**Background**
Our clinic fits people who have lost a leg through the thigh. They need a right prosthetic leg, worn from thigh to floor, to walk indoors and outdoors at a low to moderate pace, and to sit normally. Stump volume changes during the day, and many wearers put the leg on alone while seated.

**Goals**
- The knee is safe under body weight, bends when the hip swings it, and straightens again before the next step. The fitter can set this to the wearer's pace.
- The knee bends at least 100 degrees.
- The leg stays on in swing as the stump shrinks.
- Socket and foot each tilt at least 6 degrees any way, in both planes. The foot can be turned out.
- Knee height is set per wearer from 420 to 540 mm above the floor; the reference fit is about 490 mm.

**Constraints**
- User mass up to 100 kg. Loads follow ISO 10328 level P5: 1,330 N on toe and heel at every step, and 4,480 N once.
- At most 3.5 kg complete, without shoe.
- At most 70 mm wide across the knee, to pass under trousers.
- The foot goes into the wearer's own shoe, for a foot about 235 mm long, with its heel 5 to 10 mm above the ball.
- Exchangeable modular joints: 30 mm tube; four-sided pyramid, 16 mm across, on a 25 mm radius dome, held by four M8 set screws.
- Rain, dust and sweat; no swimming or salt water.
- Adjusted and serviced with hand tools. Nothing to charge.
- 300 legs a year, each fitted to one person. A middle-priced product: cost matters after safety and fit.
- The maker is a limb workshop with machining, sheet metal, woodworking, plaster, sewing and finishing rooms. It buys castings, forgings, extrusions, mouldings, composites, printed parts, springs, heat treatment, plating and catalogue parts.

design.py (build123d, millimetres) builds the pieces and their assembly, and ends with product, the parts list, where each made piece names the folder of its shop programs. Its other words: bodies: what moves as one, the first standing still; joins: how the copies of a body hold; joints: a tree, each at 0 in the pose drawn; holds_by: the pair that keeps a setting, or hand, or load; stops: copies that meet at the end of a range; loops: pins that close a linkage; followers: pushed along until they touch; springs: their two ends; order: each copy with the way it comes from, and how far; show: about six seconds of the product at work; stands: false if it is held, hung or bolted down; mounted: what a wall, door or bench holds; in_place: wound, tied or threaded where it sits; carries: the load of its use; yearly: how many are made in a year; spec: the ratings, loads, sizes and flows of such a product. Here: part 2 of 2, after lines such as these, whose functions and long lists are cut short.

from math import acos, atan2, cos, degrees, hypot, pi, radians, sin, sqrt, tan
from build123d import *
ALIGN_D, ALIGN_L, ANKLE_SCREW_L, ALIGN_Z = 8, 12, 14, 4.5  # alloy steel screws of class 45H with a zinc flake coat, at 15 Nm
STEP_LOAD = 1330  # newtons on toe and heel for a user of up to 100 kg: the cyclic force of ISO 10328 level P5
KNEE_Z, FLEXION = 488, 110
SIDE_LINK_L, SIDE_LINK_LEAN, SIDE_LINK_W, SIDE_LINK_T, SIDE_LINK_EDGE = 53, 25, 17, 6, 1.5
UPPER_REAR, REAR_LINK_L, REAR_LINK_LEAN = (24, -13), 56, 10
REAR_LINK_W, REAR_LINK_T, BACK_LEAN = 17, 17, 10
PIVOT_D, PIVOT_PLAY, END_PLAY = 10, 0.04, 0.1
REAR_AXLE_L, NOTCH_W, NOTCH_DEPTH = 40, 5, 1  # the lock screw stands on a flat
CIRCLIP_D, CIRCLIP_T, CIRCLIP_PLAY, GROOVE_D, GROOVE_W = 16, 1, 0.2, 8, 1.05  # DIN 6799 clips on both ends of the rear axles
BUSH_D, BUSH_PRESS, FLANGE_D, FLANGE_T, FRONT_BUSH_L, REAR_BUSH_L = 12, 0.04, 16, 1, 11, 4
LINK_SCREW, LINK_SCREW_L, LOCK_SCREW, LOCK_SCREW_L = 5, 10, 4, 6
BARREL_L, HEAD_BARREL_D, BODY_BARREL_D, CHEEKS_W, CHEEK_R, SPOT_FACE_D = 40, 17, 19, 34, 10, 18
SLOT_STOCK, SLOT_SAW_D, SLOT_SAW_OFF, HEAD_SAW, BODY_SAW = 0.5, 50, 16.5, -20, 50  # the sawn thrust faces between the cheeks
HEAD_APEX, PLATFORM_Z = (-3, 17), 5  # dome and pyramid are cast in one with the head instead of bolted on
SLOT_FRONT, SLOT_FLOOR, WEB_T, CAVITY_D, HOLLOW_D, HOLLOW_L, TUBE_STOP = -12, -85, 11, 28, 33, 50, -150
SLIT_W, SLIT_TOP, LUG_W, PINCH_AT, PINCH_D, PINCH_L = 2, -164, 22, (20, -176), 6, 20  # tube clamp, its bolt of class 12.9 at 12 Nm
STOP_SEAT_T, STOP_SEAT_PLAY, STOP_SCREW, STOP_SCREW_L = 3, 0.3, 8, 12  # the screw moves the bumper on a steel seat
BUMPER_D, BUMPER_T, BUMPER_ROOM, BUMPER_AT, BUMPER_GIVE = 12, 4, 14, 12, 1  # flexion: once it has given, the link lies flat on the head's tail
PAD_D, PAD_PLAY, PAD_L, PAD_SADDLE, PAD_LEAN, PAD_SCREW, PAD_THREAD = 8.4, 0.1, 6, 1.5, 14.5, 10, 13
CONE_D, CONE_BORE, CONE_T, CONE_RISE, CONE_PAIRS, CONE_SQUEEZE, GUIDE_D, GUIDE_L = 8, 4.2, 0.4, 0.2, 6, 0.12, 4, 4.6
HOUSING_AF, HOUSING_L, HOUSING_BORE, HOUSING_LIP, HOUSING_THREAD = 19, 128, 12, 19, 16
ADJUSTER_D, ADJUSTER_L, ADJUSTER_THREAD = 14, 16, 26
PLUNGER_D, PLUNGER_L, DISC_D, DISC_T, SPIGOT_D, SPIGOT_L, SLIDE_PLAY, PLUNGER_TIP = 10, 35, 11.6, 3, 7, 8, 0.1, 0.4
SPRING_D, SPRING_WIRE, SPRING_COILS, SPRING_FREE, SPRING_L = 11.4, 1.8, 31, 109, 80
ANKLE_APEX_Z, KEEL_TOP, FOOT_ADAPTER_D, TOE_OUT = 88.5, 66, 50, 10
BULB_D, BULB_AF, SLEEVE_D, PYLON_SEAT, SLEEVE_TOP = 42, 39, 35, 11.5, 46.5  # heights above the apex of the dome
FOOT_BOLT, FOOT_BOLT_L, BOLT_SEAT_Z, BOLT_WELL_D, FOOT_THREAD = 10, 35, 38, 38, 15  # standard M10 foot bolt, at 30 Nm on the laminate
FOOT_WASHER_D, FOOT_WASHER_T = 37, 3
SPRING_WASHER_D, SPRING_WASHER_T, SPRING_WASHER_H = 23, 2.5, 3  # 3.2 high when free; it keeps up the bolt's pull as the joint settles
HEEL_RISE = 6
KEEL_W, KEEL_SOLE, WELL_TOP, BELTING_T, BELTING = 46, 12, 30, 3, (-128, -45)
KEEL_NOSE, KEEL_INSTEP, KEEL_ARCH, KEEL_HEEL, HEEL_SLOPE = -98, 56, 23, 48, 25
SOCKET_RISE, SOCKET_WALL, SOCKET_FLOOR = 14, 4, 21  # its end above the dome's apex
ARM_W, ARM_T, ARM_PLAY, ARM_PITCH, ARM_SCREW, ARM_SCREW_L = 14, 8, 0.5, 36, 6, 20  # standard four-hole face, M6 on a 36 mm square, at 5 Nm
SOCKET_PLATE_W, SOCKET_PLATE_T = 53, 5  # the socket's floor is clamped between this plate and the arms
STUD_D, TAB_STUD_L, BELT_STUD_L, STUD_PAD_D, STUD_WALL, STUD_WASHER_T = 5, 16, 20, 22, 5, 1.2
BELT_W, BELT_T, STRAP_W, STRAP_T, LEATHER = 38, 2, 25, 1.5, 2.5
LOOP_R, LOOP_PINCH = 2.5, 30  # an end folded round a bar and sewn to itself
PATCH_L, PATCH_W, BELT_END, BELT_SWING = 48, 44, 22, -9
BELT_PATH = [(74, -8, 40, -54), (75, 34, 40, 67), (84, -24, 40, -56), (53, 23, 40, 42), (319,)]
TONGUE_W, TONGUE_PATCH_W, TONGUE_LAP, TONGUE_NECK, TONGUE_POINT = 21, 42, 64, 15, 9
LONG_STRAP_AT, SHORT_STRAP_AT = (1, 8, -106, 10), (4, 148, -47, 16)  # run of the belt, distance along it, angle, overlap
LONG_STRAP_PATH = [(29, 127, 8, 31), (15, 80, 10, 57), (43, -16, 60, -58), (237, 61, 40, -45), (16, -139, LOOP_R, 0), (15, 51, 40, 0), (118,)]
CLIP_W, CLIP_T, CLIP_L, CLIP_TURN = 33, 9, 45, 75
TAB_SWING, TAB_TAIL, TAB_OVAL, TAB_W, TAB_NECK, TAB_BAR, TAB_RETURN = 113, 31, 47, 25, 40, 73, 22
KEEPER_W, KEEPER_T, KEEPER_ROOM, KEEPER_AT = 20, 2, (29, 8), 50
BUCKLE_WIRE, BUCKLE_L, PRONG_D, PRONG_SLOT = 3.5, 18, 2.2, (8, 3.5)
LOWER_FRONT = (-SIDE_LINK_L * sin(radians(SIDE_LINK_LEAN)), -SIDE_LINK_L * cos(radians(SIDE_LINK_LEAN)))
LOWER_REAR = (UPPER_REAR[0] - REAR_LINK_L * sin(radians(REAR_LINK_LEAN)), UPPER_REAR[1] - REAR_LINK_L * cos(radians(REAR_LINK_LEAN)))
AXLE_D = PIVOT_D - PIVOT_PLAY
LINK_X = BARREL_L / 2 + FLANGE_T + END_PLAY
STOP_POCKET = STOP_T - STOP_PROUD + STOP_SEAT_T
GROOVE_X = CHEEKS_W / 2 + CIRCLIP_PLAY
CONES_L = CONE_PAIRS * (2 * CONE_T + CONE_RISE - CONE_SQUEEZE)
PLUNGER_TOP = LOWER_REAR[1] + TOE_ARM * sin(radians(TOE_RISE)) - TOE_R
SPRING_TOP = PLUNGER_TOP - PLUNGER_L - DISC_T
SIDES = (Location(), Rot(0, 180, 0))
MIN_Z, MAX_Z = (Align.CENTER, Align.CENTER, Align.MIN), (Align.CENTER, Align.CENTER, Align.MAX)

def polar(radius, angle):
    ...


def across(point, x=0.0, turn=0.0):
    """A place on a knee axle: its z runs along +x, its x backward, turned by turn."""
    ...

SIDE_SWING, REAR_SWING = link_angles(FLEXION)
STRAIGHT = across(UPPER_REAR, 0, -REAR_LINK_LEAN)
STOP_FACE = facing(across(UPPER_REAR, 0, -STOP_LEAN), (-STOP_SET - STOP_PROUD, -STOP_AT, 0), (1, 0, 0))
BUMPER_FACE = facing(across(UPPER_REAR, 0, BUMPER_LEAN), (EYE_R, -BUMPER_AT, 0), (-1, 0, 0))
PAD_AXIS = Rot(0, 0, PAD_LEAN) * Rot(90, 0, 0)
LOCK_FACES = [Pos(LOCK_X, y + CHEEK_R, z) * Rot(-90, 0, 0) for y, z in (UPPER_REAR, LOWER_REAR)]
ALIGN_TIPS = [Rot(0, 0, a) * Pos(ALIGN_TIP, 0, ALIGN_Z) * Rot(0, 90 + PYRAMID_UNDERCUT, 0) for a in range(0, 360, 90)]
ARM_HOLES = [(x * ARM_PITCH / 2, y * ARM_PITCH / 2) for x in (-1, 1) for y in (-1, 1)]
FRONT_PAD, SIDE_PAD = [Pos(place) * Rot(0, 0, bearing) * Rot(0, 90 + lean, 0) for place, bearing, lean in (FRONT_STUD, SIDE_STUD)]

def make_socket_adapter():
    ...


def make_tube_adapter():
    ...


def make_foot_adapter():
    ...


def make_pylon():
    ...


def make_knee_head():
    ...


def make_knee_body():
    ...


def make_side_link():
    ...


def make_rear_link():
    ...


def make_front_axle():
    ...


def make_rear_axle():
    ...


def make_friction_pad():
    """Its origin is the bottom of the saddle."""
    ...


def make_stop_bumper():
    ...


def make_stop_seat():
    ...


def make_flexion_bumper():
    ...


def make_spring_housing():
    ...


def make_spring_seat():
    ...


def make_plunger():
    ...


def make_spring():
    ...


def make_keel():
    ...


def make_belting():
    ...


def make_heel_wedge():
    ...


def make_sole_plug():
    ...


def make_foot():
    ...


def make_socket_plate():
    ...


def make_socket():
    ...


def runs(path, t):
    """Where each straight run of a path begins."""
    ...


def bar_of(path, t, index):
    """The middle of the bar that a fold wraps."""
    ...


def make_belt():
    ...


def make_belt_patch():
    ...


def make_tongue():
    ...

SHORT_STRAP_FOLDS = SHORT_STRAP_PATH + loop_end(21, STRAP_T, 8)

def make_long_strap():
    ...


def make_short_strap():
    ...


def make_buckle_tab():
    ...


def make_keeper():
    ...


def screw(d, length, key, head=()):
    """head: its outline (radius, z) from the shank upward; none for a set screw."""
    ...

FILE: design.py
def cap_screw(d, length, key, head_d):
    return screw(d, length, key, [(d / 2, 0), (head_d / 2, 0), (head_d / 2, 0.9 * d), (head_d / 2 - 0.1 * d, d)])


def countersunk_screw(d, length, key):
    return screw(d, length, key, [(d / 2, -0.62 * d), (1.12 * d, 0)])


def make_link_screw():
    return screw(LINK_SCREW, LINK_SCREW_L, 3, [(2.5, 0), (4.75, 0), (4.75, 0.4), (4.3, 1.1), (3.3, 2.1), (1.9, 2.75)])

def washer(bore, d, t):
    with BuildPart() as part:
        Cylinder(d / 2, t, align=MIN_Z)
        Hole(bore / 2)
    return part.part


def make_bush(length):
    with BuildPart() as part:
        Cylinder((BUSH_D + BUSH_PRESS) / 2, length, align=MAX_Z)
        chamfer(part.edges().sort_by(Axis.Z)[0], 0.3)
        Cylinder(FLANGE_D / 2, FLANGE_T, align=MIN_Z)
        Hole(PIVOT_D / 2)
    return part.part


def make_circlip():
    with BuildPart() as part:
        add(washer(GROOVE_D, CIRCLIP_D, CIRCLIP_T))
        Box(CIRCLIP_D, GROOVE_D - 1, 3 * CIRCLIP_T, align=(Align.MIN, Align.CENTER, Align.CENTER), mode=Mode.SUBTRACT)
    return part.part


def make_friction_spring():
    """Nested pairs of disc springs, stacked rim to rim, at their fitted height."""
    high, rise = CONES_L / CONE_PAIRS, CONE_RISE - CONE_SQUEEZE
    with BuildPart() as part:
        with BuildSketch(Plane.XZ):
            with Locations(((CONE_D + CONE_BORE) / 4, CONES_L / 2)):
                Rectangle((CONE_D - CONE_BORE) / 2, CONES_L)
            for k in range(CONE_PAIRS + 1):
                gap, rim = (CONE_BORE / 2, CONE_D / 2 - 0.2) if k % 2 else (CONE_D / 2, CONE_BORE / 2 + 0.2)
                Polygon((rim, k * high), (gap, k * high - rise), (gap, k * high + rise), align=None, mode=Mode.SUBTRACT)
        revolve()
    return part.part


def make_spring_washer():
    with BuildPart() as part:
        with BuildSketch(Plane.XZ):
            bore, rim = FOOT_BOLT / 2 + 0.25, SPRING_WASHER_D / 2
            Polygon((bore, 0), (FOOT_BOLT * 0.8, 0), (rim, SPRING_WASHER_H - SPRING_WASHER_T), (rim, SPRING_WASHER_H), (rim - 1.5, SPRING_WASHER_H), (bore, SPRING_WASHER_T), align=None)
        revolve()
    return part.part


def make_stud_nut():
    with BuildPart() as part:
        with BuildSketch():
            RegularPolygon(4, 6, major_radius=False)
        extrude(amount=4.7)
        with Locations((0, 0, 4.7)):
            Cone(3.75, 3.2, 1.5, align=MIN_Z)
        Hole(STUD_D / 2)
    return part.part


def make_buckle():
    """Roller buckle for a 25 mm strap; its origin is the middle of the prong's bar."""
    with BuildPart() as part:
        with BuildLine() as frame:
            w = TAB_W / 2 + 3.5
            FilletPolyline((0, -w), (BUCKLE_L, -w), (BUCKLE_L, w), (0, w), radius=3, close=True)
        with BuildSketch(frame.wire() ^ 0):
            Circle(BUCKLE_WIRE / 2)
        sweep(path=frame.wire())
        with Locations((BUCKLE_L, 0, 0)):
            Cylinder(2.6, TAB_W - 2, rotation=(90, 0, 0))
        Cylinder(3.6, PRONG_D, rotation=(90, 0, 0))
        with Locations((1, 0, 2)):
            Cylinder(PRONG_D / 2, BUCKLE_L + 8, rotation=(0, 85, 0), align=MIN_Z)
    return part.part


def clip_frame(length):
    """The bar end of either half of a 25 mm side-release clip; its origin is the middle of the bar."""
    with BuildPart() as part:
        with Locations((-4, 0, 0)):
            Box(length + 4, CLIP_W, CLIP_T, align=(Align.MIN, Align.CENTER, Align.CENTER))
        fillet(part.edges(), 2.5)
        Box(13, STRAP_W + 1, 2 * CLIP_T, mode=Mode.SUBTRACT)
        Cylinder(LOOP_R - 0.02, STRAP_W + 2, rotation=(90, 0, 0))
    return part.part


def make_clip_socket():
    with BuildPart() as part:
        add(clip_frame(CLIP_L))
        with Locations((CLIP_L, 0, 0)):
            Box(66, CLIP_W - 5, CLIP_T - 3.5, mode=Mode.SUBTRACT)
        with Locations((25, CLIP_W / 2 + 5, 0), (25, -CLIP_W / 2 - 5, 0)):
            Cylinder(11, 2 * CLIP_T, mode=Mode.SUBTRACT)
    return part.part


def make_clip_plug():
    with BuildPart() as part:
        add(clip_frame(13))
        with BuildSketch():
            Polygon((11, 10.5), (35, 9.5), (36, 12), (26, 16), (26, 13.5), (11, 13.5), align=None)
            mirror(about=Plane.XZ)
            with Locations((21, 0)):
                Rectangle(20, 5)
        extrude(amount=CLIP_T / 2 - 2, both=True)
    return part.part


# ---- Places in the leg

KNEE, ANKLE_AT, FOOT_AT = Pos(0, 0, KNEE_Z), Pos(0, 0, ANKLE_APEX_Z), Rot(0, 0, -TOE_OUT)
HEAD_AT = KNEE * Pos(0, *HEAD_APEX)
SOCKET_AT = HEAD_AT * Pos(0, 0, SOCKET_RISE)
TAB_AT = SOCKET_AT * FRONT_PAD * Rot(0, 0, TAB_SWING)
PATCH_AT = SOCKET_AT * SIDE_PAD * Rot(0, 0, BELT_SWING)
BELT_AT = PATCH_AT * Pos(-BELT_END, 0, LEATHER)
BELT_RUNS = [BELT_AT * place for place in runs(BELT_PATH, BELT_T)]
LONG_AT, SHORT_AT = [BELT_RUNS[run] * Pos(along, 0, BELT_T) * Rot(0, 0, angle) * Pos(-lap, 0, 0) for run, along, angle, lap in (LONG_STRAP_AT, SHORT_STRAP_AT)]
FRONT_PIVOTS = [KNEE * across(point, 0, -SIDE_LINK_LEAN) for point in ((0, 0), LOWER_FRONT)]
REAR_PIVOTS = [KNEE * across(point) for point in (UPPER_REAR, LOWER_REAR)]
PAD_AT = KNEE * STRAIGHT * PAD_AXIS * Pos(0, 0, AXLE_D / 2)
BOLT_AT = Pos(0, 0, BOLT_SEAT_Z - FOOT_WASHER_T - SPRING_WASHER_H)
STUD_STACKS = [(TAB_AT, LEATHER), (PATCH_AT, 2 * LEATHER + BELT_T)]

if __name__ == "__main__":
    side_link, front_axle, rear_axle, front_bush, rear_bush = make_side_link(), make_front_axle(), make_rear_axle(), make_bush(FRONT_BUSH_L), make_bush(REAR_BUSH_L)

    circlip, patch, link_screw, nut = make_circlip(), make_belt_patch(), make_link_screw(), make_stud_nut()
    align_screw, ankle_screw, lock_screw = screw(ALIGN_D, ALIGN_L, 4), screw(ALIGN_D, ANKLE_SCREW_L, 4), screw(LOCK_SCREW, LOCK_SCREW_L, 2)
    socket_screw, stud_washer = countersunk_screw(ARM_SCREW, ARM_SCREW_L, 4), washer(5.3, 15, STUD_WASHER_T)
    stud_head = Pos(0, 0, -STUD_WALL) * Rot(180, 0, 0)
    stop_at = KNEE * STOP_FACE * Pos(0, 0, -STOP_POCKET)
    assembly = Compound(children=[
        SOCKET_AT * make_socket(),  # Socket-1
        HEAD_AT * make_socket_adapter(),  # Socket adapter-1
        SOCKET_AT * Pos(0, 0, SOCKET_FLOOR - SOCKET_PLATE_T) * make_socket_plate(),  # Socket plate-1
        *[SOCKET_AT * Pos(x, y, SOCKET_FLOOR) * socket_screw for x, y in ARM_HOLES],  # Socket screw
        *[HEAD_AT * tip * Pos(0, 0, ALIGN_L) * align_screw for tip in ALIGN_TIPS],  # Alignment screw
        KNEE * make_knee_head(),  # Knee head-1
        KNEE * make_knee_body(),  # Knee body-1
        KNEE * STRAIGHT * make_rear_link(),  # Rear link-1
        *[FRONT_PIVOTS[0] * side * Pos(0, 0, LINK_X) * side_link for side in SIDES],  # Side link
        *[pivot * front_axle for pivot in FRONT_PIVOTS],  # Front axle
        *[pivot * rear_axle for pivot in REAR_PIVOTS],  # Rear axle
        *[pivot * side * Pos(0, 0, BARREL_L / 2) * front_bush for pivot in FRONT_PIVOTS for side in SIDES],  # Front bush
        *[pivot * side * Pos(0, 0, REAR_LINK_T / 2) * rear_bush for pivot in REAR_PIVOTS for side in SIDES],  # Rear bush
        *[pivot * side * Pos(0, 0, LINK_X + SIDE_LINK_T) * link_screw for pivot in FRONT_PIVOTS for side in SIDES],  # Link screw

        *[KNEE * face * Pos(0, 0, AXLE_D / 2 - NOTCH_DEPTH + LOCK_SCREW_L - CHEEK_R) * lock_screw for face in LOCK_FACES],  # Lock screw
        *[pivot * Rot(0, 0, 180) * Pos(0, 0, x) * circlip for pivot in REAR_PIVOTS for x in (GROOVE_X, -GROOVE_X - CIRCLIP_T)],  # Circlip
        PAD_AT * make_friction_pad(),  # Friction pad-1
        PAD_AT * Pos(0, 0, PAD_L) * make_friction_spring(),  # Friction spring-1
        PAD_AT * Pos(0, 0, PAD_L + CONES_L + PAD_SCREW) * screw(PAD_SCREW, PAD_SCREW, 5),  # Friction screw-1
        stop_at * make_stop_seat(),  # Stop seat-1
        stop_at * Pos(0, 0, STOP_SEAT_T) * make_stop_bumper(),  # Stop bumper-1
        stop_at * Rot(180, 0, 0) * Pos(0, 0, STOP_SCREW_L) * screw(STOP_SCREW, STOP_SCREW_L, 4),  # Stop screw-1
        KNEE * BUMPER_FACE * Pos(0, 0, -BUMPER_T) * make_flexion_bumper(),  # Flexion bumper-1
        KNEE * Pos(0, 0, SLOT_FLOOR) * make_spring_housing(),  # Spring housing-1
        KNEE * Pos(0, 0, SPRING_TOP) * make_plunger(),  # Plunger-1
        KNEE * Pos(0, 0, SPRING_TOP - SPRING_L) * make_spring(),  # Spring-1
        KNEE * Pos(0, 0, SPRING_TOP - SPRING_L) * make_spring_seat(),  # Spring seat-1
        KNEE * Pos(0, 0, SPRING_TOP - SPRING_L - DISC_T - ADJUSTER_L) * Rot(180, 0, 0) * screw(ADJUSTER_D, ADJUSTER_L, 6),  # Spring screw-1
        KNEE * across(PINCH_AT, LUG_W / 2) * cap_screw(PINCH_D, PINCH_L, 5, 10),  # Pinch bolt-1
        ANKLE_AT * Pos(0, 0, PYLON_SEAT) * make_pylon(),  # Pylon-1
        ANKLE_AT * make_tube_adapter(),  # Tube adapter-1
        *[ANKLE_AT * tip * Pos(0, 0, ANKLE_SCREW_L) * ankle_screw for tip in ALIGN_TIPS],  # Ankle screw
        ANKLE_AT * make_foot_adapter(),  # Foot adapter-1
        FOOT_AT * make_foot(),  # Foot-1
        FOOT_AT * make_keel(),  # Keel-1
        FOOT_AT * make_belting(),  # Belting-1
        FOOT_AT * make_heel_wedge(),  # Heel wedge-1
        Pos(0, 0, HEEL_RISE) * make_sole_plug(),  # Sole plug-1
        Pos(0, 0, BOLT_SEAT_Z - FOOT_WASHER_T) * washer(13, FOOT_WASHER_D, FOOT_WASHER_T),  # Foot washer-1
        BOLT_AT * make_spring_washer(),  # Spring washer-1
        BOLT_AT * Rot(180, 0, 0) * cap_screw(FOOT_BOLT, FOOT_BOLT_L, 8, 16),  # Foot bolt-1
        BELT_AT * make_belt(),  # Belt-1
        *[PATCH_AT * Pos(0, 0, z) * patch for z in (0, LEATHER + BELT_T)],  # Belt patch
        BELT_RUNS[-1] * Pos(BELT_PATH[-1][0] + TONGUE_NECK, 0, BELT_T) * make_tongue(),  # Tongue-1
        LONG_AT * make_long_strap(),  # Long strap-1
        SHORT_AT * make_short_strap(),  # Short strap-1
        LONG_AT * bar_of(LONG_STRAP_PATH, STRAP_T, 4) * Rot(0, -CLIP_TURN, 0) * make_clip_plug(),  # Clip plug-1
        SHORT_AT * bar_of(SHORT_STRAP_FOLDS, STRAP_T, 2) * Rot(0, -CLIP_TURN, 0) * make_clip_socket(),  # Clip socket-1
        TAB_AT * make_buckle_tab(),  # Buckle tab-1
        TAB_AT * Pos(KEEPER_AT, 0.2, -LEATHER - KEEPER_T - 0.05) * Rot(0, 0, 90) * make_keeper(),  # Keeper-1
        TAB_AT * Pos(TAB_BAR + LOOP_R - BUCKLE_WIRE / 2, 0, -LOOP_R) * make_buckle(),  # Buckle-1
        TAB_AT * stud_head * countersunk_screw(STUD_D, TAB_STUD_L, 3),  # Tab stud-1
        PATCH_AT * stud_head * countersunk_screw(STUD_D, BELT_STUD_L, 3),  # Belt stud-1
        *[at * Pos(0, 0, t) * stud_washer for at, t in STUD_STACKS],  # Stud washer
        *[at * Pos(0, 0, t + STUD_WASHER_T) * nut for at, t in STUD_STACKS],  # Stud nut
    ])


def made(name, material, finish, **more):
    return {name: {"folder": name.lower().replace(" ", "_"), "material": material, "finish": finish, **more}}


def thread(d, pitch, start, end, male=False):
    return {"male": male, "d": d, "pitch": pitch, "from": start, "to": end}


def copies(name, *numbers):
    return [f"{name}-{n}" for n in numbers or (1,)]


def put(names, way=None, travel=30):
    return {"put": names, "from": way, "travel": travel} if way else {"put": names}


def up(place):
    return list(Plane(place).z_dir)


def down(place):
    return list(-Plane(place).z_dir)


def in_knee(point):
    return [0, point[0], KNEE_Z + point[1]]


STEEL, SKIN, BLACK_LEATHER, GREY_WEBBING = "polished stainless steel", "#e9bb94", "#17171a leather", "#77727a fabric"
RIGHT, LEFT, BEHIND, ABOVE, BELOW = [1, 0, 0], [-1, 0, 0], [0, 1, 0], [0, 0, 1], [0, 0, -1]

product = {
    "name": "Above-knee prosthetic leg with four-bar knee",
    "yearly": 300,
    "pieces": {
        **made("Socket", "PA12", SKIN + " paint"),
        **made("Socket plate", "aluminium 6061-T6", "anodised aluminium"),
        **made("Socket adapter", "stainless steel 420", STEEL),
        **made("Knee head", "stainless steel 420", STEEL),
        **made("Knee body", "stainless steel 316", STEEL, threads=[thread(HOUSING_THREAD, 1, [0, 0, SLOT_FLOOR - WEB_T], [0, 0, SLOT_FLOOR])]),
        **made("Rear link", "stainless steel 17-4PH", "stainless steel"),  # bar bought hardened to H1025
        **made("Side link", "stainless steel 304", STEEL),
        **made("Front axle", "stainless steel 420", "stainless steel"),
        **made("Rear axle", "stainless steel 420", "stainless steel"),
        **made("Friction pad", "acetal (POM)", "white plastic"),
        **made("Stop seat", "stainless steel 304", "stainless steel"),
        **made("Stop bumper", "TPU", "black rubber"),
        **made("Flexion bumper", "TPU", "black rubber"),
        **made("Spring housing", "aluminium 6061-T6", "aluminium", threads=[thread(HOUSING_THREAD, 1, [0, 0, 0], [0, 0, 2 - WEB_T], True)]),
        **made("Plunger", "acetal (POM)", "black plastic"),
        **made("Spring", "spring steel", "blackened steel"),
        **made("Spring seat", "acetal (POM)", "white plastic"),
        **made("Pylon", "aluminium 7075-T6", "#2f6b2c anodised aluminium"),  # seamless drawn tube, its anodising sealed
        **made("Foot adapter", "stainless steel 420", STEEL),
        **made("Foot", "foam", "#dfa982 plastic"),
        **made("Keel", "glass-epoxy laminate", "#c9c68f plastic"),
        **made("Belting", "fabric", "black fabric"),
        **made("Heel wedge", "foam", "#dfa982 plastic"),
        **made("Sole plug", "foam", "#dfa982 plastic"),
        **made("Belt", "fabric", "#55707c fabric"),
        **made("Belt patch", "leather", BLACK_LEATHER),
        **made("Tongue", "leather", BLACK_LEATHER),
        **made("Long strap", "fabric", GREY_WEBBING),
        **made("Short strap", "fabric", GREY_WEBBING),
        **made("Buckle tab", "leather", BLACK_LEATHER),
        **made("Keeper", "leather", BLACK_LEATHER),
        "Socket screw": {"bought": f"ISO10642 M{ARM_SCREW}x{ARM_SCREW_L}", "finish": "stainless steel"},
        "Alignment screw": {"bought": f"ISO4026 M{ALIGN_D}x{ALIGN_L}", "finish": "zinc steel"},
        "Ankle screw": {"bought": f"ISO4026 M{ALIGN_D}x{ANKLE_SCREW_L}", "finish": "zinc steel"},
        "Link screw": {"bought": f"ISO7380 M{LINK_SCREW}x{LINK_SCREW_L}", "finish": "stainless steel"},
        "Lock screw": {"bought": f"ISO4026 M{LOCK_SCREW}x{LOCK_SCREW_L}"},
        "Circlip": {"bought": f"DIN6799 {GROOVE_D}", "finish": "stainless steel"},
        **{name: {"bought": f"self-lubricating flanged bush {PIVOT_D} x {BUSH_D} x {length + FLANGE_T}, PTFE-lined bronze", "finish": "bronze", "material": "phosphor bronze", "grams": grams}
           for name, length, grams in (("Front bush", FRONT_BUSH_L, 4), ("Rear bush", REAR_BUSH_L, 2))},
        "Friction spring": {"bought": f"disc springs DIN 2093 A 8, {CONE_PAIRS} nested pairs, 6 mm free, 340 N as fitted", "finish": "stainless steel", "material": "stainless spring steel 301", "grams": 1.4},
        "Friction screw": {"bought": f"ISO4026 M{PAD_SCREW}x{PAD_SCREW}"},
        "Stop screw": {"bought": f"ISO4026 M{STOP_SCREW}x{STOP_SCREW_L}", "finish": "blackened steel"},
        "Spring screw": {"bought": f"ISO4026 M{ADJUSTER_D}x{ADJUSTER_L}"},
        "Pinch bolt": {"bought": f"ISO4762 M{PINCH_D}x{PINCH_L}", "finish": "zinc steel"},
        "Tube adapter": {"bought": "tube clamp adapter 30 mm with pyramid receiver, open right through, tested to ISO 10328 P5", "finish": STEEL, "material": "stainless steel 420", "grams": 160,
                         "threads": [thread(ALIGN_D, 1.25, *(list((tip * Pos(0, 0, z)).position) for z in (6, ANKLE_SCREW_L))) for tip in ALIGN_TIPS]},
        "Foot bolt": {"bought": f"ISO4762 M{FOOT_BOLT}x{FOOT_BOLT_L}", "finish": "stainless steel"},
        "Foot washer": {"bought": "large washer ISO 7093, 13 x 37 x 3", "finish": "stainless steel", "material": "stainless steel 304", "grams": 22},
        "Spring washer": {"bought": "conical spring washer DIN 6796, 10.5 x 23 x 2.5", "finish": "stainless steel", "material": "stainless spring steel 301", "grams": 6.5},
        "Tab stud": {"bought": f"ISO10642 M{STUD_D}x{TAB_STUD_L}", "finish": "stainless steel"},
        "Belt stud": {"bought": f"ISO10642 M{STUD_D}x{BELT_STUD_L}", "finish": "stainless steel"},
        "Stud washer": {"bought": "large washer ISO 7093, 5.3 x 15 x 1.2", "finish": "stainless steel", "material": "stainless steel 304", "grams": 1.5},
        "Stud nut": {"bought": f"ISO10511 M{STUD_D}", "finish": "stainless steel"},
        "Buckle": {"bought": "roller buckle 25 mm", "finish": "chrome", "material": "mild steel S235", "grams": 11},
        "Clip socket": {"bought": "side-release buckle 25 mm, socket half", "finish": "black plastic", "material": "acetal (POM)", "grams": 6},
        "Clip plug": {"bought": "side-release buckle 25 mm, plug half", "finish": "black plastic", "material": "acetal (POM)", "grams": 5},
    },
    "bodies": {
        "thigh": ["Socket-1", "Knee head-1"],
        "side links": [*copies("Side link", 1, 2), *copies("Front axle", 1, 2), *copies("Link screw", 1, 2, 3, 4)],
        "rear link": ["Rear link-1", *copies("Rear bush", 1, 2, 3, 4), "Friction pad-1", "Friction spring-1", "Friction screw-1"],
        "shin": ["Knee body-1", *copies("Front bush", 3, 4), "Rear axle-2", "Lock screw-2", *copies("Circlip", 3, 4), "Spring housing-1", "Spring-1", "Spring seat-1", "Spring screw-1",
                 "Pinch bolt-1", "Pylon-1", "Tube adapter-1", *copies("Ankle screw", 1, 2, 3, 4), "Foot adapter-1", "Foot-1", "Keel-1", "Belting-1",
                 "Heel wedge-1", "Sole plug-1", "Foot washer-1", "Spring washer-1", "Foot bolt-1"],
        "plunger": ["Plunger-1"],
    },
    # All screws take medium thread locker, but for the studs with their lock nuts; it isn't listed as a join
    "joins": [
        *[[bush, "Knee head-1", "press"] for bush in copies("Front bush", 1, 2)],
        *[[bush, "Knee body-1", "press"] for bush in copies("Front bush", 3, 4)],
        *[[bush, "Rear link-1", "press"] for bush in copies("Rear bush", 1, 2, 3, 4)],
        *[[axle, link, "press"] for axle in copies("Front axle", 1, 2) for link in copies("Side link", 1, 2)],
        *[[clip, f"Rear axle-{1 + k // 2}", "snap"] for k, clip in enumerate(copies("Circlip", 1, 2, 3, 4))],
        ["Flexion bumper-1", "Knee head-1", "glue"], ["Stop bumper-1", "Knee head-1", "press"],
        ["Pylon-1", "Knee body-1", "clamp"], ["Pylon-1", "Tube adapter-1", "clamp"],
        ["Belting-1", "Keel-1", "glue"], ["Foot-1", "Keel-1", "overmould"], ["Heel wedge-1", "Foot-1", "glue"], ["Sole plug-1", "Foot-1", "press"],
        *[[piece, "Belt-1", "sew"] for piece in (*copies("Belt patch", 1, 2), "Tongue-1", "Long strap-1", "Short strap-1")],
        ["Keeper-1", "Buckle tab-1", "sew"], ["Clip socket-1", "Short strap-1", "sew"],  # strap and tab are each sewn to themselves round a bar
    ],
    # The knee joint's angle is the side links'; its range bends the shin by FLEXION, and the wearer's hip swings it
    "joints": [
        {"name": "knee", "type": "hinge", "on": "thigh", "moves": "side links", "at": in_knee((0, 0)), "axis": RIGHT, "range": [0, round(SIDE_SWING, 1)], "holds_by": "load"},
        {"name": "lower pivot", "type": "hinge", "on": "side links", "moves": "shin", "at": in_knee(LOWER_FRONT), "axis": RIGHT},
        {"name": "rear pivot", "type": "hinge", "on": "thigh", "moves": "rear link", "at": in_knee(UPPER_REAR), "axis": RIGHT},
        {"name": "assist", "type": "slide", "on": "shin", "moves": "plunger", "at": in_knee((0, PLUNGER_TOP)), "axis": ABOVE, "range": [-12, 0]},
    ],
    "loops": [{"between": ["rear link", "shin"], "at": in_knee(LOWER_REAR), "axis": RIGHT}],
    "followers": [{"joint": "assist", "between": ["Plunger-1", "Rear link-1"], "toward": 1}],
    "stops": [{"joint": "knee", "at": 0, "between": ["Stop bumper-1", "Rear link-1"]},
              {"joint": "knee", "at": round(SIDE_SWING, 1), "between": ["Flexion bumper-1", "Rear link-1"]}],
    "springs": [{"copy": "Spring-1", "from": ["shin", in_knee((0, SPRING_TOP - SPRING_L))], "to": ["plunger", in_knee((0, SPRING_TOP))]}],
    "order": [
        {"group": "rear link", "steps": [
            put(["Rear link-1"]), put(copies("Rear bush", 1, 3), RIGHT), put(copies("Rear bush", 2, 4), LEFT)]},
        {"group": "head", "steps": [
            put(["Knee head-1"]), put(["Front bush-1"], RIGHT), put(["Front bush-2"], LEFT), put(["Stop seat-1"], up(STOP_FACE)), put(["Stop bumper-1"], up(STOP_FACE)),
            put(["Stop screw-1"], down(STOP_FACE)), put(["Flexion bumper-1"], up(BUMPER_FACE))]},
        {"group": "assist", "steps": [
            put(["Spring housing-1"]), *[put(copies(name), BELOW, 150) for name in ("Plunger", "Spring", "Spring seat", "Spring screw")]]},
        {"group": "foot", "steps": [
            put(["Keel-1"]), put(["Belting-1"], BELOW), put(["Foot-1"], ABOVE, 80), put(["Heel wedge-1"], BELOW, 40), put(["Foot adapter-1"], ABOVE),
            put(["Foot washer-1"], BELOW, 50), put(["Spring washer-1"], BELOW, 50), put(["Foot bolt-1"], BELOW, 80), put(["Sole plug-1"], BELOW)]},
        {"group": "pylon", "steps": [put(["Tube adapter-1"]), put(["Pylon-1"], ABOVE, 40)]},
        {"group": "socket", "steps": [put(["Socket-1"]), put(["Socket adapter-1"], BELOW), put(["Socket plate-1"], ABOVE, 340),
                                     put(copies("Socket screw", 1, 2, 3, 4), ABOVE, 340)]},
        {"group": "belt", "steps": [
            put(["Belt-1"]), put(["Belt patch-1"], down(PATCH_AT)), put(["Belt patch-2"], up(PATCH_AT)), put(["Tongue-1"], up(BELT_RUNS[-1])),
            put(["Clip plug-1", "Clip socket-1"], LEFT), {"put": ["Long strap-1", "Short strap-1"], "in_place": "threaded"}]},
        {"group": "tab", "steps": [
            put(["Buckle-1", "Keeper-1"]), {"put": ["Buckle tab-1"], "in_place": "threaded"}]},
        put(["Knee body-1"]), put(["Front bush-3"], RIGHT), put(["Front bush-4"], LEFT),

        put(["@rear link"], [0, *list(polar(1, BODY_SAW))[:2]], 50), put(["Rear axle-2"], RIGHT, 40), put(["Lock screw-2"], up(LOCK_FACES[1])),
        put(["@head"], [0, *list(-polar(1, HEAD_SAW))[:2]], 50), put(["Rear axle-1"], RIGHT, 40), put(["Lock screw-1"], up(LOCK_FACES[0])),
        put(copies("Circlip", 1, 2, 3, 4), BEHIND), *[put(copies(name), up(PAD_AT), 70) for name in ("Friction pad", "Friction spring", "Friction screw")],
        put(copies("Front axle", 1, 2), RIGHT, 50), put(["Side link-1"], RIGHT), put(["Side link-2"], LEFT),
        put(copies("Link screw", 1, 3), RIGHT), put(copies("Link screw", 2, 4), LEFT),
        put(["@assist"], BELOW, 140), put(["@pylon"], BELOW, 50), put(["Pinch bolt-1"], RIGHT),
        put(["@foot"], BELOW), *[put(copies("Ankle screw", 1 + k), up(tip), 20) for k, tip in enumerate(ALIGN_TIPS)],
        put(["@socket"], ABOVE), *[put(copies("Alignment screw", 1 + k), up(tip), 20) for k, tip in enumerate(ALIGN_TIPS)],
        put(["Tab stud-1"], down(TAB_AT)), put(["Belt stud-1"], down(PATCH_AT)), put(["@tab"], up(TAB_AT)), put(["@belt"], up(PATCH_AT)),
        *[put(copies(name, k + 1), up(at)) for k, (at, _) in enumerate(STUD_STACKS) for name in ("Stud washer", "Stud nut")],
    ],
    "show": [{"move": {"knee": 75}, "seconds": 0.9}, {"move": {"knee": 0}, "seconds": 0.7}, {"move": {"knee": 75}, "seconds": 0.9}, {"move": {"knee": 0}, "seconds": 0.7},
             {"move": {"knee": round(SIDE_SWING, 1)}, "seconds": 1.6}, {"move": {"knee": 0}, "seconds": 1.2}],
    "stands": False,
    "mounted": ["Socket-1"],  # worn on the thigh
    "carries": [{"on": ["Keel-1"], "newtons": 1000, "way": ABOVE}],  # the floor's force reaches the keel through the foam sole
    "spec": {"size": [None, None, 850], "grams": 3400,
             "loads": [{"on": "Keel-1", "newtons": STEP_LOAD, "way": ABOVE, "at": list((FOOT_AT * Pos(0, y, z)).position)} for y, z in ((KEEL_NOSE + 8, KEEL_SOLE), (KEEL_HEEL - 6, 39))],
             "work": [{"drive": "knee", "by": "foot", "out": "assist", "travel": 11}]},
}
